# End-of-arm tooling set for take-out robots

**Who and why**
- Injection-moulding plants and their robot integrators need ready tools that pull sprues and parts from open moulds.
- They refit existing robot frames, so the tools must fit clamps and air lines already there, and be serviced on site with hand tools.

**The set**
- Large and small sprue pliers, a swing-finger gripper, a sprung cup holder and seven suction cups.
- 1,000 sets a year.

**Must fit**

| Tool | Clamp bore x width | Connection |
|---|---|---|
| Large pliers | 20 x 20 mm | G1/8 air |
| Small pliers | 10 x 12 mm | M5 air; M5 screw for a sensor bracket |
| Finger gripper | 20 x 20 mm | G1/8 air |
| Cup holder | 14 x 20 mm | 6 mm vacuum tube; G1/8 nipple |

- One 6 bar air line per gripper, from a 3/2 valve. Vacuum is 0.6 bar.
- Cups go on customers' barbed nipples.

**Targets**
- Large pliers: 45 N at each tip on sprues up to 12 mm; open 20 mm; carry 0.5 kg.
- Small pliers: 18 N at each tip on sprues up to 6 mm; open 12 mm; carry 0.1 kg.
- Finger: swings 90 degrees, hooks 18 mm beyond the body, 40 N at its tip, carries 1 kg.
- Holder: gives way 12 mm, presses with 20 N at most, carries 1 kg.
- Smallest cup: 0.1 kg parts with an 18 mm flat patch.
- Grippers open or close within 0.3 s without slamming.
- No tool over 140 mm long; large pliers inside a 50 mm circle.
- Four tools together under 350 g.
- Five million cycles.

**Environment**
- Tools at 10 to 60 °C. Some parts reach 120 °C; other, cooler parts are painted later and must carry no silicone.

**Maker**
- A tooling firm with CNC machining, sawing, sheet-metal work, welding and printing. Suppliers cast, forge, extrude, sinter, mould plastics and rubber, wind springs, heat-treat and plate.

# The design

**1. What the loads ask**

The pliers hold by friction. At 0.2, two tips at 45 N hold 2 × 45 × 0.2 = 18 N, against 4.9 N for 0.5 kg. The small pliers hold 7.2 N against 1 N. So the tip forces, not the payloads, size the drives. One air line per gripper means single action.

I let air close and springs open. A closing spring that leaves the large piston 91 N after seal drag would leave only about 18 N of its 121 N air thrust for the spring's rise over the stroke. The price is that a gripper lets go when its air fails.

**2. The large pliers' shank is their cylinder**

- A 16 mm bore fits the 20 mm shank with a wall of 2 mm. Thrust is 0.6 × π × 16²/4 = 121 N.
- The return spring takes 24 N when closed and the seal about 6 N, which leaves 91 N.
- A 12 mm bore would give 68 N and leave about 38 N, which is 22 N at a tip through the drive below.

**3. Rollers on a wedge, so that the grip is even and lets go**

The jaws pivot 17.5 mm apart. A steel wedge on the piston rod spreads their tails.

- The flank slopes 13 degrees. With an 8 mm roller on a 3 mm pin, greased friction of 0.1 adds about 2 degrees. Each tip gets 91/(2 tan 15°) × 12.5/40.2 = 53 N, before the jaw spring and pivot friction.
- Plain sliding tails, or a slotted cam, would add 5.7 degrees and give 42 N. That misses the target.
- A 20 degree flank would give 35 N.
- If the grease is gone and friction is 0.4, the roller's friction angle is 8.5 degrees. That is still under 13, so the wedge does not lock.
- Above the flank is a 4 mm round knee for a quick approach. The rollers reach the straight flank as the tips come to 12 mm apart.
- The stroke is 11 mm and the jaws turn 16.5 degrees. The tips open 23.5 mm. If the tips are worn, the piston's collar stops it 1.2 mm further on.

An off-centre sprue meets one jaw first and pushes the wedge sideways. The rod therefore sits 3.5 mm deep in a socket in the wedge, and its M4 stud only holds it there. A second spring, above the pivots, opens the jaws and keeps the rollers on the wedge.

**4. The small pliers need a cylinder wider than their shank**

A 10 mm shank could hold a bore of about 8 mm: 30 N, less 17 N for spring and seal. So the 12 mm cylinder sits inside the 25 × 16 mm head.

- Thrust is 68 N, of which 51 N is left. With a 12.5 degree flank and 5 mm rollers, a tip gets 51/(2 tan 14.8°) × 6.9/31.2 = 21 N before losses.
- Shank and cylinder are one turned cartridge with a flange and two M2.5 screws. This needs no static seal.
- The wedge is part of the steel piston. A 4 mm tail guides it in the shank.
- The tips open 13.4 mm.

**5. The finger swings on a crank**

The finger points forward when open and swings crosswise behind the part.

- The drive pin sits 11.5 mm from the hinge and swings 45 degrees to each side of level. A 16.3 mm stroke then gives 90 degrees.
- A cross slot in the rod takes up the pin's sideways path, so no link is needed.
- A 16 mm bore would leave about 86 N, or 30 N at the tip. A 20 mm bore gives 188 N and leaves 147 N: 147 × 8.13/23 = 52 N before friction.
- This bore does not fit a 20 mm shank, so a 24.5 mm barrel stands above it.
- The cross slot pushes the rod sideways. An 8 mm long bush in a boss inside the return spring takes that load.
- Two ring magnets on the piston can trip a switch strapped outside.

**6. Vacuum stays out of the holder's sliding joint**

Feeding vacuum through the stem would need a sliding seal. It enters the moving head from the side instead, and the tube moves along.

- The stem runs in two dry composite bushes with centres 22 mm apart, and has 15 mm of travel.
- The sleeve is kept short for the sake of the long dish cup. When the stem is pressed in fully, its stop screw therefore stands 9.7 mm out of the sleeve's lower end, and that room must stay free behind the clamp.
- The spring rate is about 0.65 N/mm, so the force rises from 5 to 14 N.
- The stem can turn, which lets the tube find its way but does not fix the part's angle.

**7. Seven cups in two materials**

- TPU, free of silicone, for parts to be painted: a 45 mm dish on a long stem, and bellows of 38 and 28 mm.
- Silicone for hot parts: bellows of 48, 34, 23 and 15 mm.

For a safe figure on a bellows I count only the area inside its narrowest fold. At 0.6 bar the 48, 38 and 34 mm cups pull 23 to 25 N, over twice the weight of 1 kg. The 15 mm cup pulls 2.2 N, over twice the weight of 0.1 kg.

**8. Making a thousand sets**

- **Large body, small cylinder, finger barrel and head, pistons, cap, restrictor, and the holder's sleeve, stem and head:** turned from bar, with any flats and slots milled. The small body is a block and is milled. Castings would still need every bore and thread machined.
- **Jaws and finger:** milled from 7075 plate and hard anodised. Their profiles are flat, so one setting cuts outline and pin holes.
- **Wedge and small piston:** 42CrMo4, induction hardened where the rollers run, and hard chromed.
- **Rollers and pivot pins:** turned, hardened and ground.
- **Silicone cups:** compression moulded and blown off the core. **TPU cups:** injection moulded. All the bellows need walls that stretch over the core.
- **Springs:** long and soft. The large return spring's stress swing is 8 × 10.7 × 14.1/(π × 1.1³) = 290 MPa, or about 320 MPa with the coil's curvature.

**9. Bought parts and air**

Dowels, circlips, lip seals, O-ring, composite bushes, magnets, screws, a washer and a swivelling elbow are bought. Three non-return valves for the box are to be bought too, but aren't in the parts list yet. There is no wiring. Orifices of 1, 0.65 and 0.8 mm soften the large pliers, small pliers and finger. The finger's is a screwed restrictor that can be changed.

**Assembly**

1. Large pliers: press in the bush, lower the wedge into the slot, insert spring and piston from below, and screw the rod into the wedge. Fit the cap. Pin a roller into each jaw on the bench, as for the small pliers. Pin one jaw, add its spring, bring in the second jaw from the side, pin it and fit the circlips.
2. Small pliers: put the spring in the head and the piston in the cartridge. Push the cartridge in and screw its flange. Fit the jaws in turn. Their dowels slide through the front cheek and press into the back one only, so the slot keeps its width.
3. Finger gripper: piston, spring, head, finger, hinge pin, drive pin, then the restrictor through the port.
4. Holder: bushes, spring, stem with head, stop washer and screw, elbow.
5. Grease the grippers during assembly. Cycle and leak-test every tool.

For service, the thread locker yields to a spanner, key or driver.

**Check against the brief**

- Clamps and ports: met. Straight shanks are longer than the clamps are wide: 17 mm against 12 mm, and 24 mm or more against 20 mm. The sensor's screw may reach only 4.3 mm in, short of the return spring. The large pliers' clamp sits round the 2 mm cylinder wall, so whether it pinches the piston is to be tested.
- Service with hand tools: met for the seals, which lie behind the cap, the flange and the finger's head. Pressed pins need a punch and a firm support.
- Large pliers, 45 N: not shown yet. Jaw spring, greased pivots and non-return valve leave about 49 of the 53 N, on an assumed seal drag that is to be measured; if it is so high that the tips fall short, the flank must slope less. Opening: met, 23.5 mm against 20 mm. 0.5 kg: met, 18 N against 4.9 N.
- Small pliers, 18 N: likewise open, with about 19.5 of the 21 N left. Opening: met, 13.4 mm against 12 mm. 0.1 kg: met, 7.2 N against 1 N.
- Finger: 90 degrees and 19 mm of overhang against 18 mm, met. 1 kg: met, 9.8 N against 41 N. 40 N: not surely met, as the 41 N behind the non-return valve rests on assumed friction; to be tested. If it falls short, a finger 1 mm shorter gives 41 × 23/22 = 43 N and still hooks 18 mm. Greased friction of 0.1 in slot and hinge takes the 52 N down to about 45 N, and in the rod's bush, which the slot's side force loads with some 100 N, to 42 N. A finger 2.5 mm longer would give 42 × 23/25.5 = 38 N and miss.
- Holder: 15 mm against 12 mm and 14 N against 20 N, met. 1 kg: met in a straight lift with the three largest bellows; with the dish, which flattens under load, straight or sideways, or with any cup swung fast, to be tested. The other three cups carry less. Sideways, friction holds the part at the lip, where the vacuum presses over the lip's whole area: at 0.5 the smallest of the three gives 0.5 × 0.06 × π × 34²/4 = 27 N against 9.8 N, where the trade wants double the weight. How far the folds sag, and whether the lip then peels off, is to be tested.
- Smallest cup: met by calculation, 2.2 N against 1 N; its lip is 15 mm across, the patch 18 mm.
- 0.3 s without slamming: to be tested with the customer's hose lengths.
- Length: met without a cup, 120 mm at most. With the 54 mm dish on it, the holder reaches 133 mm, which leaves 7 mm for the nipple's collar, to be checked; with the 49 mm high bellows it reaches 128 mm plus the collar. A sleeve 10 mm longer would bring the dish to 143 mm and miss the limit. Circle: met, about 43 mm with jaws closed.
- Mass: estimated at 295 g against 350 g, to be weighed.
- Five million cycles and the strapped-on switch: to be tested. Fatigue is to be worked out first for the springs and for the holder head's M6 aluminium stud, which 1 kg held sideways bends.
- Temperature and paint: met by choice of material (silicone stands some 200 °C, TPU some 80 °C), provided the grease holds no silicone oil, but no cup serves parts that are both at 120 °C and painted later.

Loss of air: left to themselves, grippers would open and could drop up to 1 kg, perhaps at 120 °C. The box must therefore hold a non-return valve for each gripper, to go ahead of its 3/2 valve. It must open at 0.1 bar or less, because the grip loses that pressure: 0.1 bar costs the finger 0.01 × π × 20²/4 = 3 N of thrust and leaves 42 × 144/147 = 41 N at its tip. The fitting sheet, still to be written, must demand a 3/2 valve that keeps its position without current and has a hand override, to let the trapped air out before anyone unscrews a gripper; a robot whose valve springs back needs a new one, if its owner agrees. How long the trapped air holds is to be tested.

Open weak spots: a torn hose still opens its gripper, inside the robot's fence, so the buyer must say whether parts may drop there or a piloted non-return valve on the gripper, with a second line, is wanted. The large head has walls of only 2.25 mm beside its cross hole; their bending under a swung part is to be worked out, and a smaller hole, set lower to clear the wedge, would thicken them. The cups need several nipple sizes, for bores of 4.7 to 13.5 mm; customers must be asked which they have.

design.py (build123d, millimetres) builds the pieces and their assembly, and ends with product, the parts list, where each made piece names the folder of its shop programs. Its other words: bodies: what moves as one, the first standing still; joins: how the copies of a body hold; joints: a tree, each at 0 in the pose drawn; holds_by: the pair that keeps a setting, or hand, or load; flexible: thin and springy; stops: copies that meet at the end of a range; loops: pins that close a linkage; followers: pushed along until they touch; springs: their two ends; order: each copy with the way it comes from, and how far; show: about six seconds of the product at work; stands: false if it is held, hung or bolted down; mounted: what a wall, door or bench holds; along: threaded on before the wire is fixed; beside: lies by the product; part_of: the larger machine; yearly: how many are made in a year; spec: the ratings, loads, sizes and flows of such a product; drives: what moves each axis; tools: tool points with their payload. Part 1 of 2:

FILE: design.py
"""End-of-arm tooling for a take-out robot: two sprue pliers, a swing-finger gripper, a sprung cup holder and seven suction cups.

Each tool has its own frame: z along the shank from its lowest face, x across the jaws, y along the pins.
Turned outlines are lists of (diameter, z). Rounded outlines are lists of (x, z, radius) that the edge
runs round anticlockwise: a positive radius is a bulge, a negative one a hollow, 0 a sharp corner.
"""
import math

from build123d import *


# ---------------------------------------------------------------- common sizes
SHANK_FIT = 0.04  # shanks are turned this much under, so that they are h9 once anodised
SHANK_D = 20 - SHANK_FIT  # for a 20 mm tooling clamp
PORT_D, PORT_PITCH, PORT_DRILL = 9.73, 0.907, 8.8  # G1/8, ISO 228
PORT_DEPTH = 7.5  # ISO 16030
EDGE = 0.3  # broken edges and the mouths of holes
LEAD = 0.5  # lead-in chamfers
RELIEF = 1.5  # run-out of the 1 mm threads
SLOT_PLAY = 0.2  # jaws, finger, tongue and rollers in their slots
PISTON_PLAY = 0.15  # on the diameter
GUIDE_PLAY = 0.07  # rods in their bushes, on the diameter, before 0.03 of hard anodising
PIVOT_PLAY = 0.1  # small jaws and finger on their dowels, before 0.03 of hard anodising
ROLLER_PLAY, ROLLER_EDGE, FORK_ROOM = 0.05, 0.2, 0.4  # a roller on its pin, its chamfers, and the gap behind it
# ISO 3547 wrapped bushes are drawn as fitted: pressed into an H7 seat, their bore closes to its nominal size or up to 0.05 over
BUSH_WALL, BUSH_LEAD, BUSH_EDGE, BUSH_JOINT = 1, 0.6, 0.2, 0.15
BUSH_TAPER = 2 * math.tan(math.radians(20))  # of the lead-ins on bushes, their seats and the stem
BUSH_FREE = 0.4  # bores beside a bush are this much over the rod
PISTON_H = 5.5
SEAL_ROOT = {12: 7, 16: 10, 20: 14}  # pneumatic lip seals: the groove's diameter, by bore
SEAL_H, SEAL_LIP = 2.55, 0.3  # their height, and how far the lip stands out
SEAL_GROOVE_Z, SEAL_GROOVE_W = 1.5, 3
AIR_POCKET_H = 0.5  # lets the air under a seated piston
CORD, CORD_GROOVE_W, CORD_GLAND = 1.5, 2, 1.2  # the cap's O-ring, squeezed by a fifth
VENT_D = 2
DOWEL_LEAD = {2: 0.35, 2.5: 0.4, 3: 0.5, 4: 0.63}  # ISO 8734, by diameter
DOWEL_PRESS = 0.02  # their seats are reamed undersize
M4_D, M4_PITCH, M4_DRILL = 4, 0.7, 3.3
M5_D, M5_PITCH, M5_DRILL = 5, 0.8, 4.2
BAR = 6  # air supply

# ---------------------------------------------------------------- large pliers
LP_SHANK_Z, LP_HEAD_Z, LP_CROWN_Z = 7, 44, 91.3
LP_HEAD_D, LP_FLATS, LP_DOME_R = 36, 22, 22
LP_PIVOT_X, LP_PIVOT_Z = 8.75, 78
LP_WINDOW_D, LP_WINDOW_Z = 17.5, 58  # cross hole in which the slot ends
LP_RECESS_D, LP_RECESS_DEPTH = 10, 1.6
LP_BORE, LP_STROKE, LP_ROD_D, LP_ROOF_Z = 16, 11, 6, 45.3
LP_BUSH_L, LP_BUSH_FLANGE = 7, 12
LP_COLLAR_D, LP_RESERVE = 10, 1.2  # the piston's collar meets the bush this far past the closing of the tips
LP_THREAD_D, LP_THREAD_PITCH, LP_THREAD_DEPTH = 17, 0.5, 5  # M17 x 0.5, so fine that its crests let the seals pass
LP_VENT_Z = 41.5  # at the back
LP_CAP_D, LP_CAP_TOP = 18.5, 17
LP_CAP_FLATS, LP_CAP_FLATS_H = 16, 5
LP_CAP_RELIEF, LP_CAP_THREAD_TOP, LP_CAP_RING_Z, LP_CAP_PORT_TOP, LP_CAP_WAY_D = 1.2, 11.5, 15, 10, 3
LP_JET_D, LP_JET_L = 1, 2  # the cap's orifice softens the closing blow
LP_WEDGE_Z, LP_WEDGE_TOP, LP_WEDGE_T, LP_KNEE_R, LP_SLOPE = 51.5, 64.3, 9.8, 4, 13
LP_SOCKET_H = 3.5  # the rod sits this deep in the wedge, so that a grip on one jaw alone spares its stud
LP_STUD_L, LP_WEDGE_TAP, LP_WEDGE_HOLE = 5, 6.1, 7.2  # M4 in the socket's floor, tightened to 1 N m with thread locker in thread and socket
LP_DRIVER_W, LP_DRIVER_DEPTH = 1.5, 1  # screwdriver slot under the piston
LP_PIN_D, LP_PIN_L, LP_PIVOT_D = 3.98, 21.6, 4.05  # hard anodising closes the holes by 0.03
CLIP_T, CLIP_GROOVE_D, CLIP_GROOVE_W = 0.4, 3.8, 0.5  # DIN 471 4 x 0.4
CLIP_FLOAT = 0.05  # of each groove over the floor of its recess
CLIP_LUG, CLIP_LUG_W, CLIP_BAND, CLIP_HOLE, CLIP_GAP = 2.2, 1.7, 0.9, 1, 0.8
LJ_T = 10
LJ_TIP, LJ_LAND, LJ_HOLLOW = (3, 41, 0), 0.9, (-29.5, 35, -33)  # the tips meet flat, on their lands
LJ_BACK, LJ_KNEE = [(3.4, -19.8, 1), (-19, -1, 30), (7, 39.2, 2)], (0, 11, 4.6)
LJ_WAIST = (-14.5, -3.5, -10)
LJ_ROLLER = dict(at=(-3.5, -12), d=8, width=5, pin=3, seat=3 - DOWEL_PRESS, cheek=3.3, saw=25, saw_way=195)  # runs on the wedge, in a sawn fork
LJ_TEETH, LJ_TOOTH_PITCH, LJ_TOOTH_DEPTH, LJ_TOOTH_Z = 13, 1.85, 0.95, 39.9
LJ_POCKET_D, LJ_POCKET_X, LJ_POCKET_Z = 6.8, 2, 11

# ---------------------------------------------------------------- small pliers
SP_SHANK_D = 10 - SHANK_FIT  # for a 10 mm tooling clamp
SP_HEAD_Z, SP_KNEE_Z, SP_TOP_Z = 17, 40.5, 50
SP_WIDTH, SP_TOP_WIDTH, SP_T = 25, 18.6, 16
SP_BEVEL_H, SP_BEVEL_ANGLE, SP_BLEND_R = 4, 30, 1.5
SP_PIVOT_X, SP_PIVOT_Z, SP_PIN_D = 7.25, 39.5, 2.5
SP_PIN_SLIP = 0.02  # the dowels slide through the front cheek and are pressed into the back one, so that the slot keeps its width
SP_SENSOR_Z, SP_SENSOR_SINK = 36, 5.8
SP_BORE, SP_STROKE, SP_RESERVE = 12, 5, 1  # the piston meets the head this far past the closing of the tips
SP_FLOOR_Z, SP_SLOT_Z, SP_ROOF_Z = 18.5, 29.8, 45.2  # cylinder floor, its rim, the return spring's seat
SP_SPRING_BORE = 7.3
SP_SEAT_D, SP_SEAT_PLAY = 14, 0.08  # the cylinder in the head, before 0.04 of anodising
SP_FLANGE_Z, SP_FLANGE_TOP, SP_EAR_X, SP_EAR_R, SP_EAR_PLAY, SP_EAR_HOLE = 19.6, 22, 9.3, 2.25, 0.15, 2.7  # sunk in the head with its screws
SP_SCREW_D, SP_SCREW_PITCH, SP_SCREW_DRILL, SP_SCREW_L, SP_SCREW_HEAD_D, SP_SCREW_KEY = 2.5, 0.45, 2.05, 8, 4.5, 2  # ISO 4762 M2.5
SP_PORT_DEPTH, SP_PORT_HOLE = 6, 7.2  # M5 air port
SP_JET_D, SP_JET_L = 0.65, 0.8  # an orifice in the port's floor softens the closing blow
SP_TAIL_D, SP_TAIL_Z, SP_TAIL_FLATS = 4, 8.5, 3  # the tail guides the piston in the shank, and its flats let the air pass
SP_PLAY = 0.12  # of piston and tail, on the diameter, before 0.06 of chrome and hard anodising
SP_LAND = 1  # under the seal
SP_WEDGE_TOP, SP_WEDGE_T, SP_WEDGE_LEAD, SP_KNEE_R, SP_SLOPE = 31.8, 4.8, 0.4, 3, 12.5
SJ_T = 5
SJ_TIP, SJ_KNEE = (-0.55, 32, 0), (-2.7, 9.9, 1.5)
SJ_WAIST = (-5.35, 5.3, -3.2)  # clears the return spring
SJ_ROLLER = dict(at=(-1.1, -6.8), d=5, width=2.5, pin=2, seat=2, cheek=2.1, saw=16, saw_way=215)  # likewise; its m6 pin sits in an H7 seat, shut in by the walls of the slot
SJ_OUTLINE = [(-4, 0.5, 9), (1.2, 30.8, 1), SJ_TIP, SJ_KNEE, SJ_WAIST, (*SJ_ROLLER["at"], SJ_ROLLER["cheek"])]
SJ_TEETH, SJ_TOOTH_PITCH, SJ_TOOTH_DEPTH = 17, 1.2, 0.45
SJ_POCKET_D, SJ_POCKET_X, SJ_POCKET_Z = 3.8, 1, 8.3

# ---------------------------------------------------------------- finger gripper
FG_SHANK_TOP, FG_BARREL_Z, FG_HEAD_Z, FG_TOP_Z = 31, 33.8, 76.7, 89
FG_BARREL_D, FG_GROOVE_D, FG_GROOVE_W = 24.5, 19, 1
FG_SPANNER, FG_SPANNER_H = 17, 7
FG_HEAD_D, FG_FLATS, FG_FLATS_Z, FG_EAR_X = 25, 21, 80.5, 12.3
FG_EAR_D, FG_EAR_CONE = 33, (77.2, 80)  # the ears are milled from this diameter, and run out in a cone
FG_HINGE_X, FG_HINGE_Z, FG_HINGE_D, FG_HINGE_L = -8.3, 84.5, 3, 20
FG_CRANK, FG_SWING, FG_PIN_D, FG_PIN_L = 11.5, 90, 4, 10
FG_BORE, FG_FLOOR_Z, FG_ROD_D = 20, 33.5, 10
FG_PISTON_PLAY = 0.3  # the bush takes the side load, and only the seal bears on the bore
FG_GUIDE_D, FG_GUIDE_Z, FG_BUSH_L = 14.4, 61, 8  # a boss inside the spring holds the rod's bush
FG_THREAD_D, FG_THREAD_L = 22, 6  # M22 x 1
FG_SPIGOT_Z, FG_WELL_D, FG_WELL_Z, FG_VENT_D, FG_VENT_Y = 69.6, 18, 71.2, 1.6, 8.1
FG_POCKET_X, FG_POCKET_Z, FG_POCKET_R = 10, 78.2, 2.2
FG_TONGUE_T, FG_TONGUE_DROP, FG_TONGUE_R, FG_SLOT_PLAY, FG_SLOT_OVERRUN = 5, 6.5, 4.1, 0.1, 0.4
FG_PORT_TOP, FG_JET_L, FG_JET_HEAD_D, FG_JET_HEAD_H, FG_JET_SLOT = 24, 7, 7, 2.5, 1  # M5 restrictor, reached through the port
FG_JET_WAY_D, FG_JET_BORE, FG_JET_BORE_L = 2, 0.8, 2  # vented, the pressure falls in about 100 ms and the finger opens in 70 more
MAGNET_D, MAGNET_T = 15, 2
FINGER_T, FINGER_BOSS_R, FINGER_LOBE_R = 11, 3.2, 4.8
FINGER_PAD_X, FINGER_PAD_Z = (-5, -2), -3.5  # only this pad meets the floor of the slot; the boss turns clear of it
FINGER_REACH, FINGER_TIP_Z, FINGER_KNEE_X, FINGER_BACK_Z = 23, (-2.3, 1.2), -8.5, 9.5
FINGER_LUG_X, FINGER_LUG_TOP, FINGER_LUG_BEVEL = (-1.3, 3), 15.7, 2.7
FINGER_THROAT = (4.85, 1.75)  # clears the floor of the slot when open
FINGER_CORNER_R = 1.6  # inside corners
CLEVIS_D, CLEVIS_AT = 32, (17.3, 6.3)  # sawn slot for the tongue

# ---------------------------------------------------------------- cup holder
CH_SLEEVE_D = 14 - SHANK_FIT  # for a 14 mm tooling clamp
CH_HEX, CH_HEX_H = 13, 3.7
CH_COLLAR_D, CH_COLLAR_Z, CH_SEAT_Z, CH_SPIGOT_D, CH_TOP_Z = 17.5, 28.5, 30.7, 13.6, 39
CH_STEM_D, CH_STEM_TOP, CH_STROKE = 10, 54.7, 15
CH_HEAD_Z, CH_BOSS_Z, CH_HEAD_TOP = 58, 72.5, 78.5
CH_SQUARE, CH_CORNER_D, CH_BOSS_D, CH_UNDER_D, CH_CORNER_Z = 17, 23, 16, 17.5, (59.3, 69)
CH_SIDE_Z = 64
CH_TAIL_D, CH_TAIL_Z, CH_WELL_D, CH_LIP_H = 6, 8.3, 10, 1  # at full stroke the stop screw stands 9.7 out of the sleeve
UPPER_BUSH_L, LOWER_BUSH_L, STEM_PLAY = 8, 6, 0.05
CH_STUD_D, CH_STUD_DRILL, CH_STUD_L = 6, 5, 8  # M6 between head and stem
CH_PORT_HOLE, CH_SIDE_HOLE, CH_SIDE_DEPTH, CH_WAY_D = 9, 9.5, 6.5, 5
SCREW_L, SCREW_HEAD_D, SCREW_HEAD_H, SCREW_TOP_D, SCREW_KEY = 10, 7.6, 2.2, 3.1, 2.5  # ISO 7380 M4
WASHER_BORE, WASHER_D, WASHER_T = 4.3, 9, 0.8  # ISO 7089 M4
ELBOW_SEAT_X, ELBOW_THREAD_L, ELBOW_HEX, ELBOW_HEX_H, ELBOW_AXIS_H = 11.5, 7.5, 10, 5.5, 11.7
ELBOW_NECK_D, ELBOW_BODY_D, ELBOW_STEP, ELBOW_MOUTH, ELBOW_REACH = 9.2, 11, 6.7, 14, 17.3
ELBOW_TUBE, ELBOW_WAY_D, ELBOW_COLLAR_D, ELBOW_COLLAR_T = 6, 4, 11.5, 1.9

# ---------------------------------------------------------------- coil springs: wire, outer diameter, active coils, free length
# The grippers' springs are long and soft, so that they work under the fatigue limit of unpeened wire
LARGE_RETURN_SPRING = (1.1, 15.2, 5.5, 37)  # 14 to 24 N
LARGE_JAW_SPRING = (0.5, 5.4, 13, 25)
SMALL_RETURN_SPRING = (0.65, 6.8, 8, 20.8)  # 7 to 12 N
SMALL_JAW_SPRING = (0.35, 3.2, 16, 19.5)
FINGER_SPRING = (1.2, 18.8, 6, 58.5)  # 18 to 28.5 N
HOLDER_SPRING = (1, 16, 4, 34.5)

# ---------------------------------------------------------------- suction cups
# Heights are from the lip, the dish's from its foot. Neck bores grip the usual barbed nipples
LIP_R = 0.35
SEAM_H, SEAM_ARC = 0.1, 1.2  # the line that the parting of the mould leaves: its height, and its width in degrees
CORE_LEAN = math.tan(math.radians(1.5))  # draft of the bores
TALL_BLUE = dict(lip=38.3, folds=(37.5, 37.5), root=25, first=8.9, pitch=8.7, crest_r=1.5, root_r=0.8, wall=1.1, neck=19.3, shoulder=23.2, blend=1.2, height=39, bore=10.5)
SHORT_BLUE = dict(lip=28, folds=(27.4, 27.2), root=20, first=7.2, pitch=6.6, crest_r=1.3, root_r=0.6, wall=0.9, neck=21, shoulder=17, blend=0.8, height=28, bore=13.5)
LARGE_GREEN = dict(lip=47.7, folds=(47, 47), root=25, first=12.5, pitch=15.6, crest_r=2.4, root_r=1.2, wall=1.5, neck=22.5, shoulder=37.4, blend=2.5, height=49.2, bore=8)
MIDDLE_GREEN = dict(lip=23.2, folds=(22.8, 21), root=12.5, first=7.4, pitch=7.6, crest_r=1.3, root_r=0.6, wall=0.9, neck=11.8, shoulder=19, blend=0.8, height=26.5, bore=4.7)
SMALL_GREEN = dict(lip=15, folds=(14.5, 14.5), root=8.4, first=7.6, pitch=7.3, crest_r=1.4, root_r=0.8, wall=0.8, neck=12, shoulder=17.6, blend=0.5, height=27, bore=5)
RED = dict(lip=34, folds=(33.5,) * 4, root=24.5, first=6.7, pitch=6.9, crest_r=1, root_r=0.6, wall=0.7, neck=19.5, shoulder=32.7, blend=0.8, height=36.6, bore=9.2, rim=(22, 2.8))
DISH_LIP_D, DISH_H, DISH_LIP_R, DISH_FLOOR_D, DISH_FLOOR_Z = 45, 54.2, 0.6, 14, 49.4
DISH_BASE_D, DISH_BASE_H, DISH_WAIST_D, DISH_WAIST_Z, DISH_NECK_D, DISH_NECK_Z = 24.5, 26, 17.7, (28.5, 45.3), 14.7, 46.1
DISH_BOWL_R, DISH_SEAT_D, DISH_SEAT_H = 10, 12, 1.2
DISH_SOCKET_D, DISH_SOCKET_H, DISH_WAY_D = 17, 23.5, 10

# ---------------------------------------------------------------- where the tools stand: x, y, turn about z
LARGE_AT, SMALL_AT, FINGER_AT, HOLDER_AT = (29.3, 67, 33), (61.8, 39, 24), (-7.3, 79, 31), (-62.5, 37.3, 15)
BARREL_TURN, SLEEVE_TURN = -33, -19  # of their flats, against the heads
DISH_AT, TALL_BLUE_AT, LARGE_GREEN_AT, RED_AT, SMALL_GREEN_AT = (-30, -8), (-8.5, -66.5, 50), (35.8, -29.5, 26), (84, -13.5), (27.3, -98)
SHORT_BLUE_AT, MIDDLE_GREEN_AT = (-72, -62, -25), (55, -60, -47)
MIDDLE_GREEN_ROLL, DISH_SEAM_TURN = -65, -32  # about their own axes

UP = (Align.CENTER, Align.CENTER, Align.MIN)


# ================================================================ outlines
def tangent(a, b):
    """The straight edge from one round to the next: its start, its end and its heading."""
    dx, dz = b[0] - a[0], b[1] - a[1]
    heading = math.atan2(dz, dx) - math.asin((b[2] - a[2]) / math.hypot(dx, dz))
    start, end = [(x + r * math.sin(heading), z - r * math.cos(heading)) for x, z, r in (a, b)]
    return start, end, heading


def rounded_outline(rounds, plane=Plane.XZ):
    straights = [tangent(a, b) for a, b in zip(rounds, rounds[1:] + rounds[:1])]
    with BuildSketch(plane) as outline:
        with BuildLine():
            for before, (start, end, _), corner in zip(straights[-1:] + straights, straights, rounds):
                if corner[2]:
                    TangentArc(before[1], start, tangent=(math.cos(before[2]), math.sin(before[2])))
                Line(start, end)
        make_face()
    return outline.sketch


def bored(d, outside):
    return [(d, outside[0][1]), (d, outside[-1][1])]


def half_section(outside, inside=None):
    """Both outlines run upward; without an inside the piece is solid."""
    inside = inside or bored(0, outside)
    with BuildSketch(Plane.XZ) as section:
        with BuildLine():
            Polyline([(d / 2, z) for d, z in outside + inside[::-1]], close=True)
        make_face()
    return section.sketch


def tapped(d, drill, z, way, depth, hole):
    """A tapped hole from its countersunk mouth at z, going up (1) or down (-1), to the end of the tap drill."""
    steps = [(d + 2 * EDGE, 0), (d, EDGE), (d, depth), (drill, depth), (drill, hole)]
    return [(across, z + way * along) for across, along in steps]


def point(d):
    """Length of a 140 degree drill's point."""
    return d / 2 * math.tan(math.radians(20))


def groove(d, root, z, width):
    return [(d, z), (root, z), (root, z + width), (d, z + width)]


def bush_seat(bore, z, way, depth):
    """The H7 seat of a wrapped bush from its mouth at z, going up (1) or down (-1), to its shoulder."""
    d = bore + 2 * BUSH_WALL
    return [(d + LEAD * BUSH_TAPER, z), (d, z + way * LEAD), (d, z + way * depth), (bore + BUSH_FREE, z + way * depth)]


def pin_holes(d, thickness, *places):
    """Holes along y at places (x, z), countersunk in both faces."""
    half = thickness / 2
    with BuildPart() as hole:
        revolve(half_section([(d + 2 * EDGE, -half), (d, EDGE - half), (d, half - EDGE), (d + 2 * EDGE, half)]), axis=Axis.Z)
    with BuildPart() as holes:
        with Locations(*[Plane.XZ * Pos(place) for place in places]):
            add(hole.part)
    return holes.part


def slot_mouth(edge, width, plane):
    """Section through the lead-in of a slot whose walls end at x = edge."""
    with BuildSketch(plane) as mouth:
        Polygon((edge - EDGE, -width / 2), (edge + EDGE, -width / 2 - 2 * EDGE), (edge + EDGE, width / 2 + 2 * EDGE), (edge - EDGE, width / 2), align=None)
    return mouth.sketch


def teeth_gaps(roots, reach):
    """Right-angled V grooves that open toward -x."""
    with BuildSketch(Plane.XZ) as gaps:
        with Locations(*roots):
            Polygon((0, 0), (-reach, reach), (-reach, -reach), align=None)
    return gaps.sketch


# ================================================================ worked-out sizes
def closing_angle(pivot_x, tip):
    """How far a jaw turns until its tip is on the tool's axis."""
    return math.degrees(math.asin(pivot_x / math.hypot(tip[0], tip[1])) + math.atan2(tip[0], tip[1]))


def wedge_flank(pivot, roller, angle, stroke, radius, slope):
    """A wedge's right flank as (x, z, radius, slope): a round knee for a quick approach, and under it a straight slope for an even grip."""
    arm, outward, reach = Vector(roller["at"]), Vector(1, 0).rotate(Axis.Z, slope), radius + roller["d"] / 2
    lift = (arm.rotate(Axis.Z, angle) - Vector(0, stroke) - arm).dot(outward)
    knee = Vector(pivot) + arm - outward.rotate(Axis.Z, math.degrees(math.acos(1 - lift / reach))) * reach
    return knee.X, knee.Y, radius, slope


def fork_centre(roller):
    """Where the saw that cuts a roller's fork comes to rest."""
    centre = Vector(roller["at"]) + Vector((roller["saw"] - roller["d"]) / 2 - FORK_ROOM, 0).rotate(Axis.Z, roller["saw_way"])
    return centre.X, centre.Y


LP_CLOSE, SP_CLOSE = closing_angle(LP_PIVOT_X, LJ_TIP), closing_angle(SP_PIVOT_X, SJ_TIP)
LP_SLOT, SP_SLOT, FG_SLOT = LJ_T + SLOT_PLAY, SJ_T + SLOT_PLAY, FINGER_T + SLOT_PLAY
LP_DOME_Z = LP_CROWN_Z - LP_DOME_R + math.sqrt(LP_DOME_R**2 - (LP_HEAD_D / 2) ** 2)
LP_CLIP_Y = LP_FLATS / 2 - LP_RECESS_DEPTH + CLIP_FLOAT
LP_PISTON_TOP = LP_CAP_TOP + PISTON_H
LP_BUSH_Z, LP_SEAT_D = LP_ROOF_Z - BUSH_WALL, LP_ROD_D + 2 * BUSH_WALL
LP_COLLAR_TOP = LP_BUSH_Z - LP_STROKE - LP_RESERVE
LP_ROD_TOP = LP_WEDGE_Z + LP_SOCKET_H
FG_ARM = FG_CRANK * math.sin(math.radians(FG_SWING / 2))  # the crank swings evenly about the level
FG_STROKE = 2 * FG_ARM
FG_PIN_X, FG_PIN_Z = FG_HINGE_X + FG_CRANK * math.cos(math.radians(FG_SWING / 2)), FG_HINGE_Z + FG_ARM
FG_PISTON_Z = FG_FLOOR_Z + FG_STROKE
FG_PISTON_TOP = FG_PISTON_Z + PISTON_H
FG_STOP_Z = FG_HINGE_Z + FINGER_PAD_Z
SP_PISTON_TOP = SP_FLOOR_Z + PISTON_H
SP_SEAT_TOP = SP_PISTON_TOP + SP_STROKE + SP_RESERVE
LOWER_BUSH_Z, UPPER_BUSH_Z = CH_TAIL_Z + CH_LIP_H, CH_TOP_Z - EDGE - UPPER_BUSH_L
CH_STOP_Z = LOWER_BUSH_Z + LOWER_BUSH_L + EDGE  # the stem's step lands here
LP_FLANK = wedge_flank((LP_PIVOT_X, LP_PIVOT_Z), LJ_ROLLER, LP_CLOSE, LP_STROKE, LP_KNEE_R, LP_SLOPE)
SP_FLANK = wedge_flank((SP_PIVOT_X, SP_PIVOT_Z), SJ_ROLLER, SP_CLOSE, SP_STROKE, SP_KNEE_R, SP_SLOPE)


def flank_x(flank, height):
    """Half the width of a wedge at a height."""
    x, z, radius, slope = flank
    if height - z > radius * math.sin(math.radians(slope)):
        return x + math.sqrt(radius**2 - (height - z) ** 2)
    return x + radius / math.cos(math.radians(slope)) - (height - z) * math.tan(math.radians(slope))


def wedge_outline(flank, foot_z, top_z):
    _, z, radius, slope = flank
    foot, knee, top = [(flank_x(flank, height), height) for height in (foot_z, z + radius * math.sin(math.radians(slope)), top_z)]
    with BuildSketch(Plane.XZ) as outline:
        with BuildLine():
            Polyline((-knee[0], knee[1]), (-foot[0], foot_z), foot, knee)
            RadiusArc(knee, top, -radius)
            Line(top, (-top[0], top_z))
            RadiusArc((-top[0], top_z), (-knee[0], knee[1]), -radius)
        make_face()
    return outline.sketch


def piston_outline(bore, z, play=PISTON_PLAY, land=SEAL_GROOVE_Z):
    d = bore - play
    return [(d - 2 * EDGE, z), (d, z + EDGE), *groove(d, SEAL_ROOT[bore], z + land, SEAL_GROOVE_W), (d, z + PISTON_H - EDGE), (d - 2 * EDGE, z + PISTON_H)]


def air_pocket(bore, z, top):
    """The inside outline of a solid piston with a shallow pocket in its face."""
    d = SEAL_ROOT[bore] - 1
    return [(d, z), (d, z + AIR_POCKET_H), (0, z + AIR_POCKET_H), (0, top)]


# ================================================================ large pliers
LP_BODY_OUT = [(SHANK_D - 2 * EDGE, LP_SHANK_Z), (SHANK_D, LP_SHANK_Z + EDGE), (SHANK_D, LP_HEAD_Z), (LP_HEAD_D - 2 * EDGE, LP_HEAD_Z), (LP_HEAD_D, LP_HEAD_Z + EDGE), (LP_HEAD_D, LP_DOME_Z)]
LP_MOUTH = [*tapped(LP_THREAD_D, LP_THREAD_D - LP_THREAD_PITCH, LP_SHANK_Z, 1, LP_THREAD_DEPTH, LP_THREAD_DEPTH + 1), (LP_BORE, LP_SHANK_Z + LP_THREAD_DEPTH + 2)]
LP_BODY_IN = [*LP_MOUTH, (LP_BORE, LP_ROOF_Z), (LP_SEAT_D + 2 * LEAD, LP_ROOF_Z), (LP_SEAT_D, LP_ROOF_Z + LEAD), (LP_SEAT_D, LP_WINDOW_Z - 4), (0, LP_WINDOW_Z - 4)]
LP_DOME_CENTRE = LP_CROWN_Z - LP_DOME_R
LP_WALL_X, LP_WALL_R = [math.sqrt(r**2 - (LP_SLOT / 2) ** 2) for r in (LP_HEAD_D / 2, LP_DOME_R)]  # where the slot's walls end


def make_large_body():
    pivots = [(x, LP_PIVOT_Z) for x in (-LP_PIVOT_X, LP_PIVOT_X)]
    with BuildPart() as body:
        with BuildSketch(Plane.XZ):
            with BuildLine():
                Polyline([(d / 2, z) for d, z in [(0, LP_CROWN_Z), *LP_BODY_IN[::-1], *LP_BODY_OUT]])
                RadiusArc((LP_HEAD_D / 2, LP_DOME_Z), (0, LP_CROWN_Z), -LP_DOME_R)
            make_face()
        revolve(axis=Axis.Z)
        Box(2 * LP_HEAD_D, LP_FLATS, 2 * LP_CROWN_Z, align=UP, mode=Mode.INTERSECT)
        with Locations((0, 0, LP_WINDOW_Z)):
            Cylinder(LP_WINDOW_D / 2, 2 * LP_HEAD_D, rotation=(0, 90, 0), mode=Mode.SUBTRACT)
            Box(2 * LP_HEAD_D, LP_SLOT, LP_CROWN_Z, align=UP, mode=Mode.SUBTRACT)
        revolve(slot_mouth(LP_WALL_R, LP_SLOT, Plane.XY.offset(LP_DOME_CENTRE)), Axis((0, 0, LP_DOME_CENTRE), (0, -1, 0)), 180, mode=Mode.SUBTRACT)
        for turn in (0, 180):
            extrude(slot_mouth(LP_WALL_X, LP_SLOT, Plane.XY.offset(LP_WINDOW_Z).rotated((0, 0, turn))), amount=LP_HEAD_D, mode=Mode.SUBTRACT)
            with Locations(Rot(0, 0, turn) * Plane.XZ.offset(LP_FLATS / 2).location):
                with Locations(*pivots):  # recesses for the circlips
                    Hole(LP_RECESS_D / 2, LP_RECESS_DEPTH)
                    Cone(LP_RECESS_D / 2, LP_RECESS_D / 2 + EDGE, EDGE, align=(Align.CENTER, Align.CENTER, Align.MAX), mode=Mode.SUBTRACT)
        add(pin_holes(LP_PIVOT_D, LP_FLATS - 2 * LP_RECESS_DEPTH, *pivots), mode=Mode.SUBTRACT)
        with Locations((0, 0, LP_VENT_Z)):  # vent of the spring side
            Cylinder(VENT_D / 2, SHANK_D, rotation=(-90, 0, 0), align=UP, mode=Mode.SUBTRACT)
    return body.part


def large_jaw_outline():
    land = Vector(LJ_TIP) + Vector(0, LJ_LAND).rotate(Axis.Z, -LP_CLOSE)
    return [*LJ_BACK, (land.X, land.Y, 0), LJ_TIP, LJ_HOLLOW, LJ_KNEE, LJ_WAIST, (*LJ_ROLLER["at"], LJ_ROLLER["cheek"])]


def large_tooth_roots():
    x, z, r = LJ_HOLLOW
    heights = [LJ_TOOTH_Z - k * LJ_TOOTH_PITCH for k in range(LJ_TEETH)]
    return [(x + math.sqrt(r**2 - (h - z) ** 2) + LJ_TOOTH_DEPTH, h) for h in heights]


def make_jaw(outline, thickness, roots, pivot_d, roller, pocket_d, pocket_x, pocket_z):
    with BuildPart() as jaw:
        extrude(rounded_outline(outline), amount=thickness / 2, both=True)
        chamfer(jaw.faces().filter_by(Plane.XZ).edges(), EDGE)
        extrude(teeth_gaps(roots, 3), amount=thickness, both=True, mode=Mode.SUBTRACT)
        add(pin_holes(pivot_d, thickness, (0, 0)), mode=Mode.SUBTRACT)
        add(pin_holes(roller["seat"], thickness, roller["at"]), mode=Mode.SUBTRACT)
        with Locations(Plane.XZ * Pos(fork_centre(roller))):
            Cylinder(roller["saw"] / 2, roller["width"] + SLOT_PLAY, mode=Mode.SUBTRACT)
        with Locations((pocket_x, 0, pocket_z)):  # seat of the opening spring
            Cylinder(pocket_d / 2, 2 * thickness, rotation=(0, -90, 0), align=UP, mode=Mode.SUBTRACT)
    return jaw.part


def make_large_jaw():
    return make_jaw(large_jaw_outline(), LJ_T, large_tooth_roots(), LP_PIVOT_D, LJ_ROLLER, LJ_POCKET_D, LJ_POCKET_X, LJ_POCKET_Z)


def make_roller(roller):
    with BuildPart() as ring:
        Cylinder(roller["d"] / 2, roller["width"])
        Hole((roller["pin"] + ROLLER_PLAY) / 2)
        chamfer(ring.edges().filter_by(GeomType.CIRCLE), ROLLER_EDGE)
    return ring.part


def make_large_roller():
    return make_roller(LJ_ROLLER)


def pivot_pin_outline():
    d, end = LP_PIN_D, LP_PIN_L / 2
    half = [*groove(d, CLIP_GROOVE_D, LP_CLIP_Y, CLIP_GROOVE_W), (d, end - EDGE), (d - 2 * EDGE, end)]
    return [(across, -z) for across, z in half[::-1]] + half


def make_pivot_pin():
    with BuildPart() as pin:
        revolve(half_section(pivot_pin_outline()), axis=Axis.Z)
    return pin.part


def make_wedge():
    socket = [(LP_ROD_D + 2 * EDGE, LP_WEDGE_Z), (LP_ROD_D, LP_WEDGE_Z + EDGE), (LP_ROD_D, LP_ROD_TOP), (M4_D, LP_ROD_TOP)]  # the rod's shoulder bears on its whole floor
    hole = socket + tapped(M4_D, M4_DRILL, LP_ROD_TOP, 1, LP_WEDGE_TAP, LP_WEDGE_HOLE)[2:]
    with BuildPart() as wedge:
        extrude(wedge_outline(LP_FLANK, LP_WEDGE_Z, LP_WEDGE_TOP), amount=LP_WEDGE_T / 2, both=True)
        revolve(half_section(hole, [(0, LP_WEDGE_Z), (0, hole[-1][1] + point(M4_DRILL))]), axis=Axis.Z, mode=Mode.SUBTRACT)
    return wedge.part


def stud_outline(d, pitch, z, way, length, relief=None):
    """A threaded stud from its shoulder at z: relief, thread and chamfer."""
    core, relief = d - 1.4 * pitch, relief or 1.5 * pitch
    steps = [(core, 0), (core, relief), (d, relief), (d, length - 0.7 * pitch), (core, length)]
    return [(across, z + way * along) for across, along in steps]


LP_PISTON_OUT = [*piston_outline(LP_BORE, LP_CAP_TOP), (LP_COLLAR_D, LP_PISTON_TOP), (LP_COLLAR_D, LP_COLLAR_TOP), (LP_ROD_D - GUIDE_PLAY, LP_COLLAR_TOP),
                 (LP_ROD_D - GUIDE_PLAY, LP_ROD_TOP - EDGE), (LP_ROD_D - GUIDE_PLAY - 2 * EDGE, LP_ROD_TOP), *stud_outline(M4_D, M4_PITCH, LP_ROD_TOP, 1, LP_STUD_L)]


def make_large_piston():
    with BuildPart() as piston:
        revolve(half_section(LP_PISTON_OUT), axis=Axis.Z)
        with Locations((0, 0, LP_CAP_TOP)):  # the slot also lets the air under the seated piston
            Box(2 * LP_BORE, LP_DRIVER_W, 2 * LP_DRIVER_DEPTH, mode=Mode.SUBTRACT)
    return piston.part


LP_SPIGOT_D = LP_BORE - PISTON_PLAY
LP_CAP_OUT = [(LP_CAP_D - 2 * LEAD, 0), (LP_CAP_D, LEAD), (LP_CAP_D, LP_SHANK_Z), *stud_outline(LP_THREAD_D, LP_THREAD_PITCH, LP_SHANK_Z, 1, LP_CAP_THREAD_TOP - LP_SHANK_Z, LP_CAP_RELIEF), (LP_SPIGOT_D, LP_CAP_THREAD_TOP),
              *groove(LP_SPIGOT_D, LP_BORE - 2 * CORD_GLAND, LP_CAP_RING_Z - CORD_GROOVE_W / 2, CORD_GROOVE_W), (LP_SPIGOT_D, LP_CAP_TOP - EDGE), (LP_SPIGOT_D - 2 * EDGE, LP_CAP_TOP)]
LP_CAP_IN = [*tapped(PORT_D, PORT_DRILL, 0, 1, PORT_DEPTH, LP_CAP_PORT_TOP), (LP_CAP_WAY_D, LP_CAP_PORT_TOP + point(PORT_DRILL - LP_CAP_WAY_D)), (LP_CAP_WAY_D, LP_CAP_TOP - LP_JET_L),
             (LP_JET_D, LP_CAP_TOP - LP_JET_L + point(LP_CAP_WAY_D - LP_JET_D)), (LP_JET_D, LP_CAP_TOP)]


def spanner_flats(across, height, sides=2, reach=None):
    """What is milled off round the flats, from the lowest face up."""
    with BuildPart() as waste:
        with PolarLocations(across / 2, sides, start_angle=90):
            Box(reach or across / 2, 2 * (reach or across), height, align=(Align.MIN, Align.CENTER, Align.MIN))
    return waste.part


def make_end_cap():
    with BuildPart() as cap:
        revolve(half_section(LP_CAP_OUT, LP_CAP_IN), axis=Axis.Z)
        add(spanner_flats(LP_CAP_FLATS, LP_CAP_FLATS_H), mode=Mode.SUBTRACT)
    return cap.part


# ================================================================ small pliers
SP_SIDE = [(SP_WIDTH / 2, SP_HEAD_Z), (SP_WIDTH / 2, SP_KNEE_Z), (SP_TOP_WIDTH / 2, SP_TOP_Z)]
SP_BEVEL_DEPTH = SP_BEVEL_H * math.tan(math.radians(SP_BEVEL_ANGLE))
SP_SLEEVE_D = SP_SEAT_D - SP_SEAT_PLAY
SP_EARS = [(x, 0) for x in (-SP_EAR_X, SP_EAR_X)]
SP_BODY_IN = [(SP_SEAT_D, SP_HEAD_Z), (SP_SEAT_D, SP_SEAT_TOP), (SP_SPRING_BORE, SP_SEAT_TOP), (SP_SPRING_BORE, SP_ROOF_Z)]


def lozenge(d, ear_r):
    """The two-eared flange of the cylinder, and its recess."""
    return rounded_outline([(SP_EAR_X, 0, ear_r), (0, 0, d / 2), (-SP_EAR_X, 0, ear_r), (0, 0, d / 2)], Plane.XY)


def small_body_outline():
    with BuildSketch(Plane.XZ) as outline:
        Polygon(*SP_SIDE, *[(-x, z) for x, z in SP_SIDE[::-1]], align=None)
    return outline.sketch


def make_small_body():
    pivots = [(x, SP_PIVOT_Z) for x in (-SP_PIVOT_X, SP_PIVOT_X)]
    with BuildPart() as body:
        extrude(small_body_outline(), amount=SP_T / 2, both=True)
        fillet(body.faces().filter_by(Plane.XZ).edges().filter_by(Axis.X, reverse=True), SP_BLEND_R)
        with BuildSketch(Plane.YZ):
            for side in (-1, 1):
                corners = [(side * SP_T / 2, SP_TOP_Z - SP_BEVEL_H), (side * SP_T / 2, SP_TOP_Z), (side * (SP_T / 2 - SP_BEVEL_DEPTH), SP_TOP_Z)]
                Polygon(*corners[::side], align=None)
        extrude(amount=SP_WIDTH, both=True, mode=Mode.SUBTRACT)
        extrude(lozenge(SP_SEAT_D, SP_EAR_R + SP_EAR_PLAY), amount=SP_FLANGE_TOP, mode=Mode.SUBTRACT)
        chamfer(body.faces().sort_by(Axis.Z)[0].inner_wires()[0].edges(), EDGE)
        revolve(half_section(SP_BODY_IN), axis=Axis.Z, mode=Mode.SUBTRACT)
        with Locations(Plane.XY.offset(SP_SLOT_Z)):
            Box(2 * SP_WIDTH, SP_SLOT, SP_TOP_Z, align=UP, mode=Mode.SUBTRACT)
            with Locations(*SP_EARS):
                Hole(SP_SCREW_D / 2, SP_SLOT_Z - SP_FLANGE_TOP)
        extrude(slot_mouth(SP_TOP_Z, SP_SLOT, Plane.ZY), amount=SP_WIDTH, both=True, mode=Mode.SUBTRACT)
        add(pin_holes(SP_PIN_D - DOWEL_PRESS, SP_T, *pivots), mode=Mode.SUBTRACT)
        with Locations(*[Plane.XZ * Pos(pivot) for pivot in pivots]):  # sliding fit in the front cheek
            Cylinder((SP_PIN_D + SP_PIN_SLIP) / 2, SP_T / 2, align=UP, mode=Mode.SUBTRACT)
        with Locations(Plane.XZ.offset(SP_T / 2) * Pos(0, SP_SENSOR_Z)):  # M5 hole for a sensor's bracket
            CounterSinkHole(M5_D / 2, SP_SENSOR_SINK / 2, SP_T / 2, counter_sink_angle=90)
    return body.part


SP_POCKET_Z, SP_GUIDE_Z = SP_FLOOR_Z - AIR_POCKET_H, SP_PORT_HOLE + SP_JET_L
SP_FLANGE_D = math.ceil(2 * (SP_EAR_X + SP_EAR_R))  # as turned
SP_SHANK_OUT = [(SP_SHANK_D - 2 * LEAD, 0), (SP_SHANK_D, LEAD), (SP_SHANK_D, SP_HEAD_Z), (SP_SLEEVE_D, SP_HEAD_Z), (SP_SLEEVE_D, SP_FLANGE_Z), (SP_FLANGE_D, SP_FLANGE_Z),
                (SP_FLANGE_D, SP_FLANGE_TOP), (SP_SLEEVE_D, SP_FLANGE_TOP), (SP_SLEEVE_D, SP_SLOT_Z - EDGE), (SP_SLEEVE_D - 2 * EDGE, SP_SLOT_Z)]
SP_SHANK_IN = [*tapped(M5_D, M5_DRILL, 0, 1, SP_PORT_DEPTH, SP_PORT_HOLE), (SP_JET_D, SP_PORT_HOLE), (SP_JET_D, SP_GUIDE_Z), (SP_TAIL_D, SP_GUIDE_Z), (SP_TAIL_D, SP_POCKET_Z - EDGE),
               (SP_TAIL_D + 2 * EDGE, SP_POCKET_Z), (SEAL_ROOT[SP_BORE], SP_POCKET_Z), (SEAL_ROOT[SP_BORE], SP_FLOOR_Z), (SP_BORE, SP_FLOOR_Z), (SP_BORE, SP_SLOT_Z - LEAD), (SP_BORE + EDGE, SP_SLOT_Z)]


def make_small_cylinder():
    """Shank and cylinder in one; it is pushed straight into the head, and its flange is screwed to it."""
    with BuildPart() as cylinder:
        revolve(half_section(SP_SHANK_OUT, SP_SHANK_IN), axis=Axis.Z)
        extrude(lozenge(SP_SLEEVE_D, SP_EAR_R), amount=SP_SLOT_Z, mode=Mode.INTERSECT)
        with Locations(*SP_EARS):
            Hole(SP_EAR_HOLE / 2, SP_SLOT_Z)
    return cylinder.part


SP_PISTON_OUT = [(SP_TAIL_D - SP_PLAY - 2 * EDGE, SP_TAIL_Z), (SP_TAIL_D - SP_PLAY, SP_TAIL_Z + EDGE), (SP_TAIL_D - SP_PLAY, SP_FLOOR_Z), *piston_outline(SP_BORE, SP_FLOOR_Z, SP_PLAY, SP_LAND)]
SP_WEDGE_D = SP_PISTON_OUT[-1][0]  # as turned


def make_small_piston():
    with BuildPart() as wedge:
        with BuildSketch(Plane.YZ) as end:
            with Locations((0, SP_PISTON_TOP)):
                Rectangle(SP_WEDGE_T, SP_WEDGE_TOP - SP_PISTON_TOP, align=(Align.CENTER, Align.MIN))
            chamfer(end.vertices().group_by(Axis.Y)[-1], SP_WEDGE_LEAD)
        extrude(amount=SP_BORE, both=True)
        extrude(wedge_outline(SP_FLANK, SP_PISTON_TOP, SP_WEDGE_TOP), amount=SP_BORE, both=True, mode=Mode.INTERSECT)
        Cylinder(SP_WEDGE_D / 2, SP_WEDGE_TOP, align=UP, mode=Mode.INTERSECT)
    with BuildPart() as piston:
        revolve(half_section(SP_PISTON_OUT), axis=Axis.Z)
        add(spanner_flats(SP_TAIL_FLATS, SP_FLOOR_Z), mode=Mode.SUBTRACT)
        add(wedge.part)
    return piston.part


def small_tooth_roots():
    (x, z), _, heading = tangent(SJ_TIP, SJ_KNEE)
    drops = [(k + 0.75) * SJ_TOOTH_PITCH for k in range(SJ_TEETH)]
    return [(x - drop / math.tan(heading) + SJ_TOOTH_DEPTH, z - drop) for drop in drops]


def make_small_jaw():
    return make_jaw(SJ_OUTLINE, SJ_T, small_tooth_roots(), SP_PIN_D + PIVOT_PLAY, SJ_ROLLER, SJ_POCKET_D, SJ_POCKET_X, SJ_POCKET_Z)


def make_small_roller():
    return make_roller(SJ_ROLLER)


# ================================================================ finger gripper
FG_BARREL_OUT = [(SHANK_D - 2 * EDGE, 0), (SHANK_D, EDGE), *groove(SHANK_D, FG_GROOVE_D, FG_SHANK_TOP, FG_GROOVE_W)[:3], (FG_BARREL_D - 2 * (FG_BARREL_Z - FG_SHANK_TOP - FG_GROOVE_W), FG_SHANK_TOP + FG_GROOVE_W),
                 (FG_BARREL_D, FG_BARREL_Z), (FG_BARREL_D, FG_HEAD_Z - EDGE), (FG_BARREL_D - 2 * EDGE, FG_HEAD_Z)]
FG_MOUTH = [*tapped(FG_THREAD_D, FG_THREAD_D - 1, FG_HEAD_Z, -1, FG_THREAD_L + RELIEF, FG_THREAD_L + 2 * RELIEF + LEAD), (FG_BORE, FG_HEAD_Z - FG_THREAD_L - 3 * RELIEF - LEAD)]
FG_BARREL_IN = [*tapped(PORT_D, PORT_DRILL, 0, 1, PORT_DEPTH, FG_PORT_TOP), (M5_D, FG_PORT_TOP), (M5_D, FG_FLOOR_Z), (FG_BORE, FG_FLOOR_Z), *FG_MOUTH[::-1]]


def make_finger_barrel():
    with BuildPart() as barrel:
        revolve(half_section(FG_BARREL_OUT, FG_BARREL_IN), axis=Axis.Z)
        add(spanner_flats(FG_SPANNER, FG_SPANNER_H), mode=Mode.SUBTRACT)
    return barrel.part


FG_SPIGOT_D = FG_THREAD_D - 1.4
FG_GUIDE_OUT = [(FG_GUIDE_D - 2 * EDGE, FG_GUIDE_Z), (FG_GUIDE_D, FG_GUIDE_Z + EDGE), (FG_GUIDE_D, FG_SPIGOT_Z)]
FG_HEAD_OUT = [(FG_SPIGOT_D - 2 * EDGE, FG_SPIGOT_Z), (FG_SPIGOT_D, FG_SPIGOT_Z + EDGE), *stud_outline(FG_THREAD_D, 1, FG_HEAD_Z, -1, FG_THREAD_L)[::-1], (FG_HEAD_D, FG_HEAD_Z), (FG_HEAD_D, FG_EAR_CONE[0]),
               (FG_EAR_D, FG_EAR_CONE[1]), (FG_EAR_D, FG_TOP_Z)]
FG_BUSH_SEAT = bush_seat(FG_ROD_D, FG_GUIDE_Z, 1, FG_BUSH_L)
FG_HEAD_IN = [*FG_BUSH_SEAT, (FG_ROD_D + BUSH_FREE, FG_WELL_Z), (FG_WELL_D, FG_WELL_Z), (FG_WELL_D, FG_TOP_Z)]


def finger_head_plan(flats):
    """The head from above: round behind and square at the ears, with or without the flats."""
    with BuildSketch() as plan:
        Circle(FG_HEAD_D / 2)
        Rectangle(FG_EAR_X, FG_FLATS, align=(Align.MAX, Align.CENTER))
        if flats:
            with Locations((-FG_EAR_X, 0)):
                Rectangle(2 * FG_HEAD_D, FG_FLATS, align=(Align.MIN, Align.CENTER), mode=Mode.INTERSECT)
    return plan.sketch


def make_finger_head():
    with BuildPart() as envelope:
        extrude(finger_head_plan(flats=False), amount=FG_FLATS_Z)
        extrude(finger_head_plan(flats=True), amount=FG_TOP_Z)
    with BuildPart() as head:
        revolve(half_section(FG_GUIDE_OUT + FG_HEAD_OUT, FG_HEAD_IN), axis=Axis.Z)
        add(envelope.part, mode=Mode.INTERSECT)
        with Locations((0, 0, FG_STOP_Z)):  # the closed finger lies on this floor
            Box(FG_HEAD_D, FG_SLOT, FG_TOP_Z, align=(Align.MAX, Align.CENTER, Align.MIN), mode=Mode.SUBTRACT)
        extrude(slot_mouth(FG_EAR_X, FG_SLOT, Plane.XY.offset(FG_STOP_Z).rotated((0, 0, 180))), amount=FG_HEAD_D, mode=Mode.SUBTRACT)
        with BuildSketch(Plane.XY.offset(FG_POCKET_Z)):  # room for the crank
            with Locations((FG_POCKET_X / 2, 0)):
                RectangleRounded(FG_POCKET_X, FG_SLOT, FG_POCKET_R)
        extrude(amount=FG_HEAD_D, mode=Mode.SUBTRACT)
        with Locations(Plane.XZ.offset(FG_FLATS / 2) * Pos(FG_HINGE_X, FG_HINGE_Z)):
            CounterSinkHole((FG_HINGE_D - DOWEL_PRESS) / 2, FG_HINGE_D / 2 + EDGE, FG_FLATS, 90)
        with Locations((0, FG_VENT_Y, FG_WELL_Z)):  # vent of the spring side
            Hole(FG_VENT_D / 2, FG_WELL_Z - FG_SPIGOT_Z)
    return head.part


def finger_outline():
    """About the hinge, as closed."""
    r, (front, back) = FINGER_CORNER_R, FINGER_LUG_X
    lobe = (FG_PIN_X - FG_HINGE_X, FG_ARM, FINGER_LOBE_R)
    return [(-FINGER_REACH, FINGER_TIP_Z[0], 0), *[(x, FINGER_PAD_Z, 0) for x in FINGER_PAD_X], (0, 0, FINGER_BOSS_R), (*FINGER_THROAT, -r), lobe, (back + r, FG_ARM + FINGER_LOBE_R + r / 2, -r),
            (back, FINGER_LUG_TOP, 0), (front, FINGER_LUG_TOP, 0), (front - r, FINGER_BACK_Z + r, -r), (FINGER_KNEE_X, FINGER_BACK_Z, 0), (-FINGER_REACH, FINGER_TIP_Z[1], 0)]

def make_finger():
    with BuildPart() as finger:
        extrude(rounded_outline(finger_outline()), amount=FINGER_T / 2, both=True)
        chamfer(finger.faces().filter_by(Plane.XZ).edges(), EDGE)
        with BuildSketch(Plane.YZ):  # the bevelled lug closes the head's bore when the finger stands open
            with Locations((-FINGER_T / 2, FINGER_LUG_TOP), (FINGER_T / 2, FINGER_LUG_TOP)):
                RegularPolygon(FINGER_LUG_BEVEL, 4)
        extrude(amount=FINGER_REACH, both=True, mode=Mode.SUBTRACT)
        add(pin_holes(FG_HINGE_D + PIVOT_PLAY, FINGER_T, (0, 0)), mode=Mode.SUBTRACT)
        add(pin_holes(FG_PIN_D - DOWEL_PRESS, FINGER_T, (FG_PIN_X - FG_HINGE_X, FG_ARM)), mode=Mode.SUBTRACT)
        with Locations(Plane.XZ * Pos(CLEVIS_AT)):
            Cylinder(CLEVIS_D / 2, FG_TONGUE_T + SLOT_PLAY, mode=Mode.SUBTRACT)
    return finger.part


FG_PISTON_OUT = [*piston_outline(FG_BORE, FG_PISTON_Z, FG_PISTON_PLAY), (FG_ROD_D - GUIDE_PLAY, FG_PISTON_TOP), (FG_ROD_D - GUIDE_PLAY, FG_PIN_Z + FG_TONGUE_R - LEAD),
                 (FG_ROD_D - GUIDE_PLAY - 2 * LEAD, FG_PIN_Z + FG_TONGUE_R)]
FG_TONGUE_SHOULDER = [(-FG_ROD_D / 2, FG_PIN_Z - 2), (-3.7, FG_PIN_Z + 1.9), (-1.4, FG_PIN_Z + FG_TONGUE_R)]


def make_finger_piston():
    width = FG_PIN_D + FG_SLOT_PLAY
    with BuildPart() as piston:
        revolve(half_section(FG_PISTON_OUT, air_pocket(FG_BORE, FG_PISTON_Z, FG_PISTON_OUT[-1][1])), axis=Axis.Z)
        with Locations((0, 0, FG_PIN_Z - FG_TONGUE_DROP)):
            add(spanner_flats(FG_TONGUE_T, FG_BORE), mode=Mode.SUBTRACT)
        with BuildSketch(Plane.XZ):
            with Locations((FG_PIN_X - FG_SLOT_OVERRUN + FG_ROD_D / 2, FG_PIN_Z)):  # cross slot for the drive pin
                SlotCenterToCenter(FG_ROD_D, width)
            Polygon(*FG_TONGUE_SHOULDER, (-FG_ROD_D / 2, FG_PIN_Z + FG_TONGUE_R), align=None)  # clears the clevis
        extrude(amount=FG_ROD_D, both=True, mode=Mode.SUBTRACT)
    return piston.part


FG_JET_OUT = [(FG_JET_HEAD_D - 2 * EDGE, -FG_JET_HEAD_H), (FG_JET_HEAD_D, EDGE - FG_JET_HEAD_H), (FG_JET_HEAD_D, 0), *stud_outline(M5_D, M5_PITCH, 0, 1, FG_JET_L)]
FG_JET_IN = [(FG_JET_WAY_D, -FG_JET_HEAD_H), (FG_JET_WAY_D, FG_JET_L - FG_JET_BORE_L), (FG_JET_BORE, FG_JET_L - FG_JET_BORE_L + point(FG_JET_WAY_D - FG_JET_BORE)), (FG_JET_BORE, FG_JET_L)]


def make_restrictor():
    with BuildPart() as jet:
        revolve(half_section(FG_JET_OUT, FG_JET_IN), axis=Axis.Z)
        with Locations((0, 0, -FG_JET_HEAD_H)):
            Box(2 * FG_JET_HEAD_D, FG_JET_SLOT, 2 * FG_JET_SLOT, mode=Mode.SUBTRACT)
    return jet.part


# ================================================================ cup holder
CH_SLEEVE_OUT = [(CH_SLEEVE_D - 2 * EDGE, 0), (CH_SLEEVE_D, EDGE), (CH_SLEEVE_D, CH_COLLAR_Z), (CH_COLLAR_D - 2 * LEAD, CH_COLLAR_Z), (CH_COLLAR_D, CH_COLLAR_Z + LEAD), (CH_COLLAR_D, CH_SEAT_Z - EDGE),
                 (CH_COLLAR_D - 2 * EDGE, CH_SEAT_Z), (CH_SPIGOT_D, CH_SEAT_Z), (CH_SPIGOT_D, CH_TOP_Z - EDGE), (CH_SPIGOT_D - 2 * EDGE, CH_TOP_Z)]
CH_SEATS = [*bush_seat(CH_STEM_D, CH_TOP_Z, -1, CH_TOP_Z - UPPER_BUSH_Z), (CH_STEM_D + BUSH_FREE, CH_STOP_Z), *bush_seat(CH_TAIL_D, CH_STOP_Z, -1, CH_STOP_Z - LOWER_BUSH_Z)]
CH_SLEEVE_IN = [(CH_WELL_D + 2 * EDGE, 0), (CH_WELL_D, EDGE), (CH_WELL_D, CH_TAIL_Z), (CH_TAIL_D + BUSH_FREE, CH_TAIL_Z), *CH_SEATS[::-1]]


def make_holder_sleeve():
    with BuildPart() as sleeve:
        revolve(half_section(CH_SLEEVE_OUT, CH_SLEEVE_IN), axis=Axis.Z)
        add(spanner_flats(CH_HEX, CH_HEX_H, 6), rotation=(0, 0, 30), mode=Mode.SUBTRACT)
    return sleeve.part


CH_STEP_Z = CH_STOP_Z + CH_STROKE
CH_STEM_OUT = [(CH_TAIL_D - STEM_PLAY - LEAD * BUSH_TAPER, CH_TAIL_Z), (CH_TAIL_D - STEM_PLAY, CH_TAIL_Z + LEAD), (CH_TAIL_D - STEM_PLAY, CH_STEP_Z), (CH_STEM_D - STEM_PLAY - LEAD * BUSH_TAPER, CH_STEP_Z),
               (CH_STEM_D - STEM_PLAY, CH_STEP_Z + LEAD), (CH_STEM_D - STEM_PLAY, CH_STEM_TOP - EDGE), (CH_STEM_D - STEM_PLAY - 2 * EDGE, CH_STEM_TOP)]
CH_TAIL_HOLE = tapped(M4_D, M4_DRILL, CH_TAIL_Z, 1, SCREW_L + 1, SCREW_L + 3)
CH_STUD_HOLE = tapped(CH_STUD_D, CH_STUD_DRILL, CH_STEM_TOP, -1, CH_STUD_L + 2, CH_STUD_L + 4)


def make_holder_stem():
    inside = [*CH_TAIL_HOLE, (0, CH_TAIL_HOLE[-1][1] + point(M4_DRILL)), (0, CH_STUD_HOLE[-1][1] - point(CH_STUD_DRILL)), *CH_STUD_HOLE[::-1]]
    with BuildPart() as stem:
        revolve(half_section(CH_STEM_OUT, inside), axis=Axis.Z)
    return stem.part


CH_HEAD_OUT = [*stud_outline(CH_STUD_D, 1, CH_STEM_TOP, -1, CH_STUD_L)[::-1], (CH_STEM_D, CH_STEM_TOP), (CH_STEM_D, CH_HEAD_Z), (CH_UNDER_D, CH_HEAD_Z), (CH_CORNER_D, CH_CORNER_Z[0]), (CH_CORNER_D, CH_CORNER_Z[1]),
               (CH_BOSS_D, CH_BOSS_Z), (CH_BOSS_D, CH_HEAD_TOP - LEAD), (CH_BOSS_D - 2 * LEAD, CH_HEAD_TOP)]
CH_CUP_PORT = [*tapped(PORT_D, PORT_DRILL, CH_HEAD_TOP, -1, PORT_DEPTH, CH_PORT_HOLE), (CH_WAY_D, CH_HEAD_TOP - CH_PORT_HOLE), (CH_WAY_D, CH_SIDE_Z)]
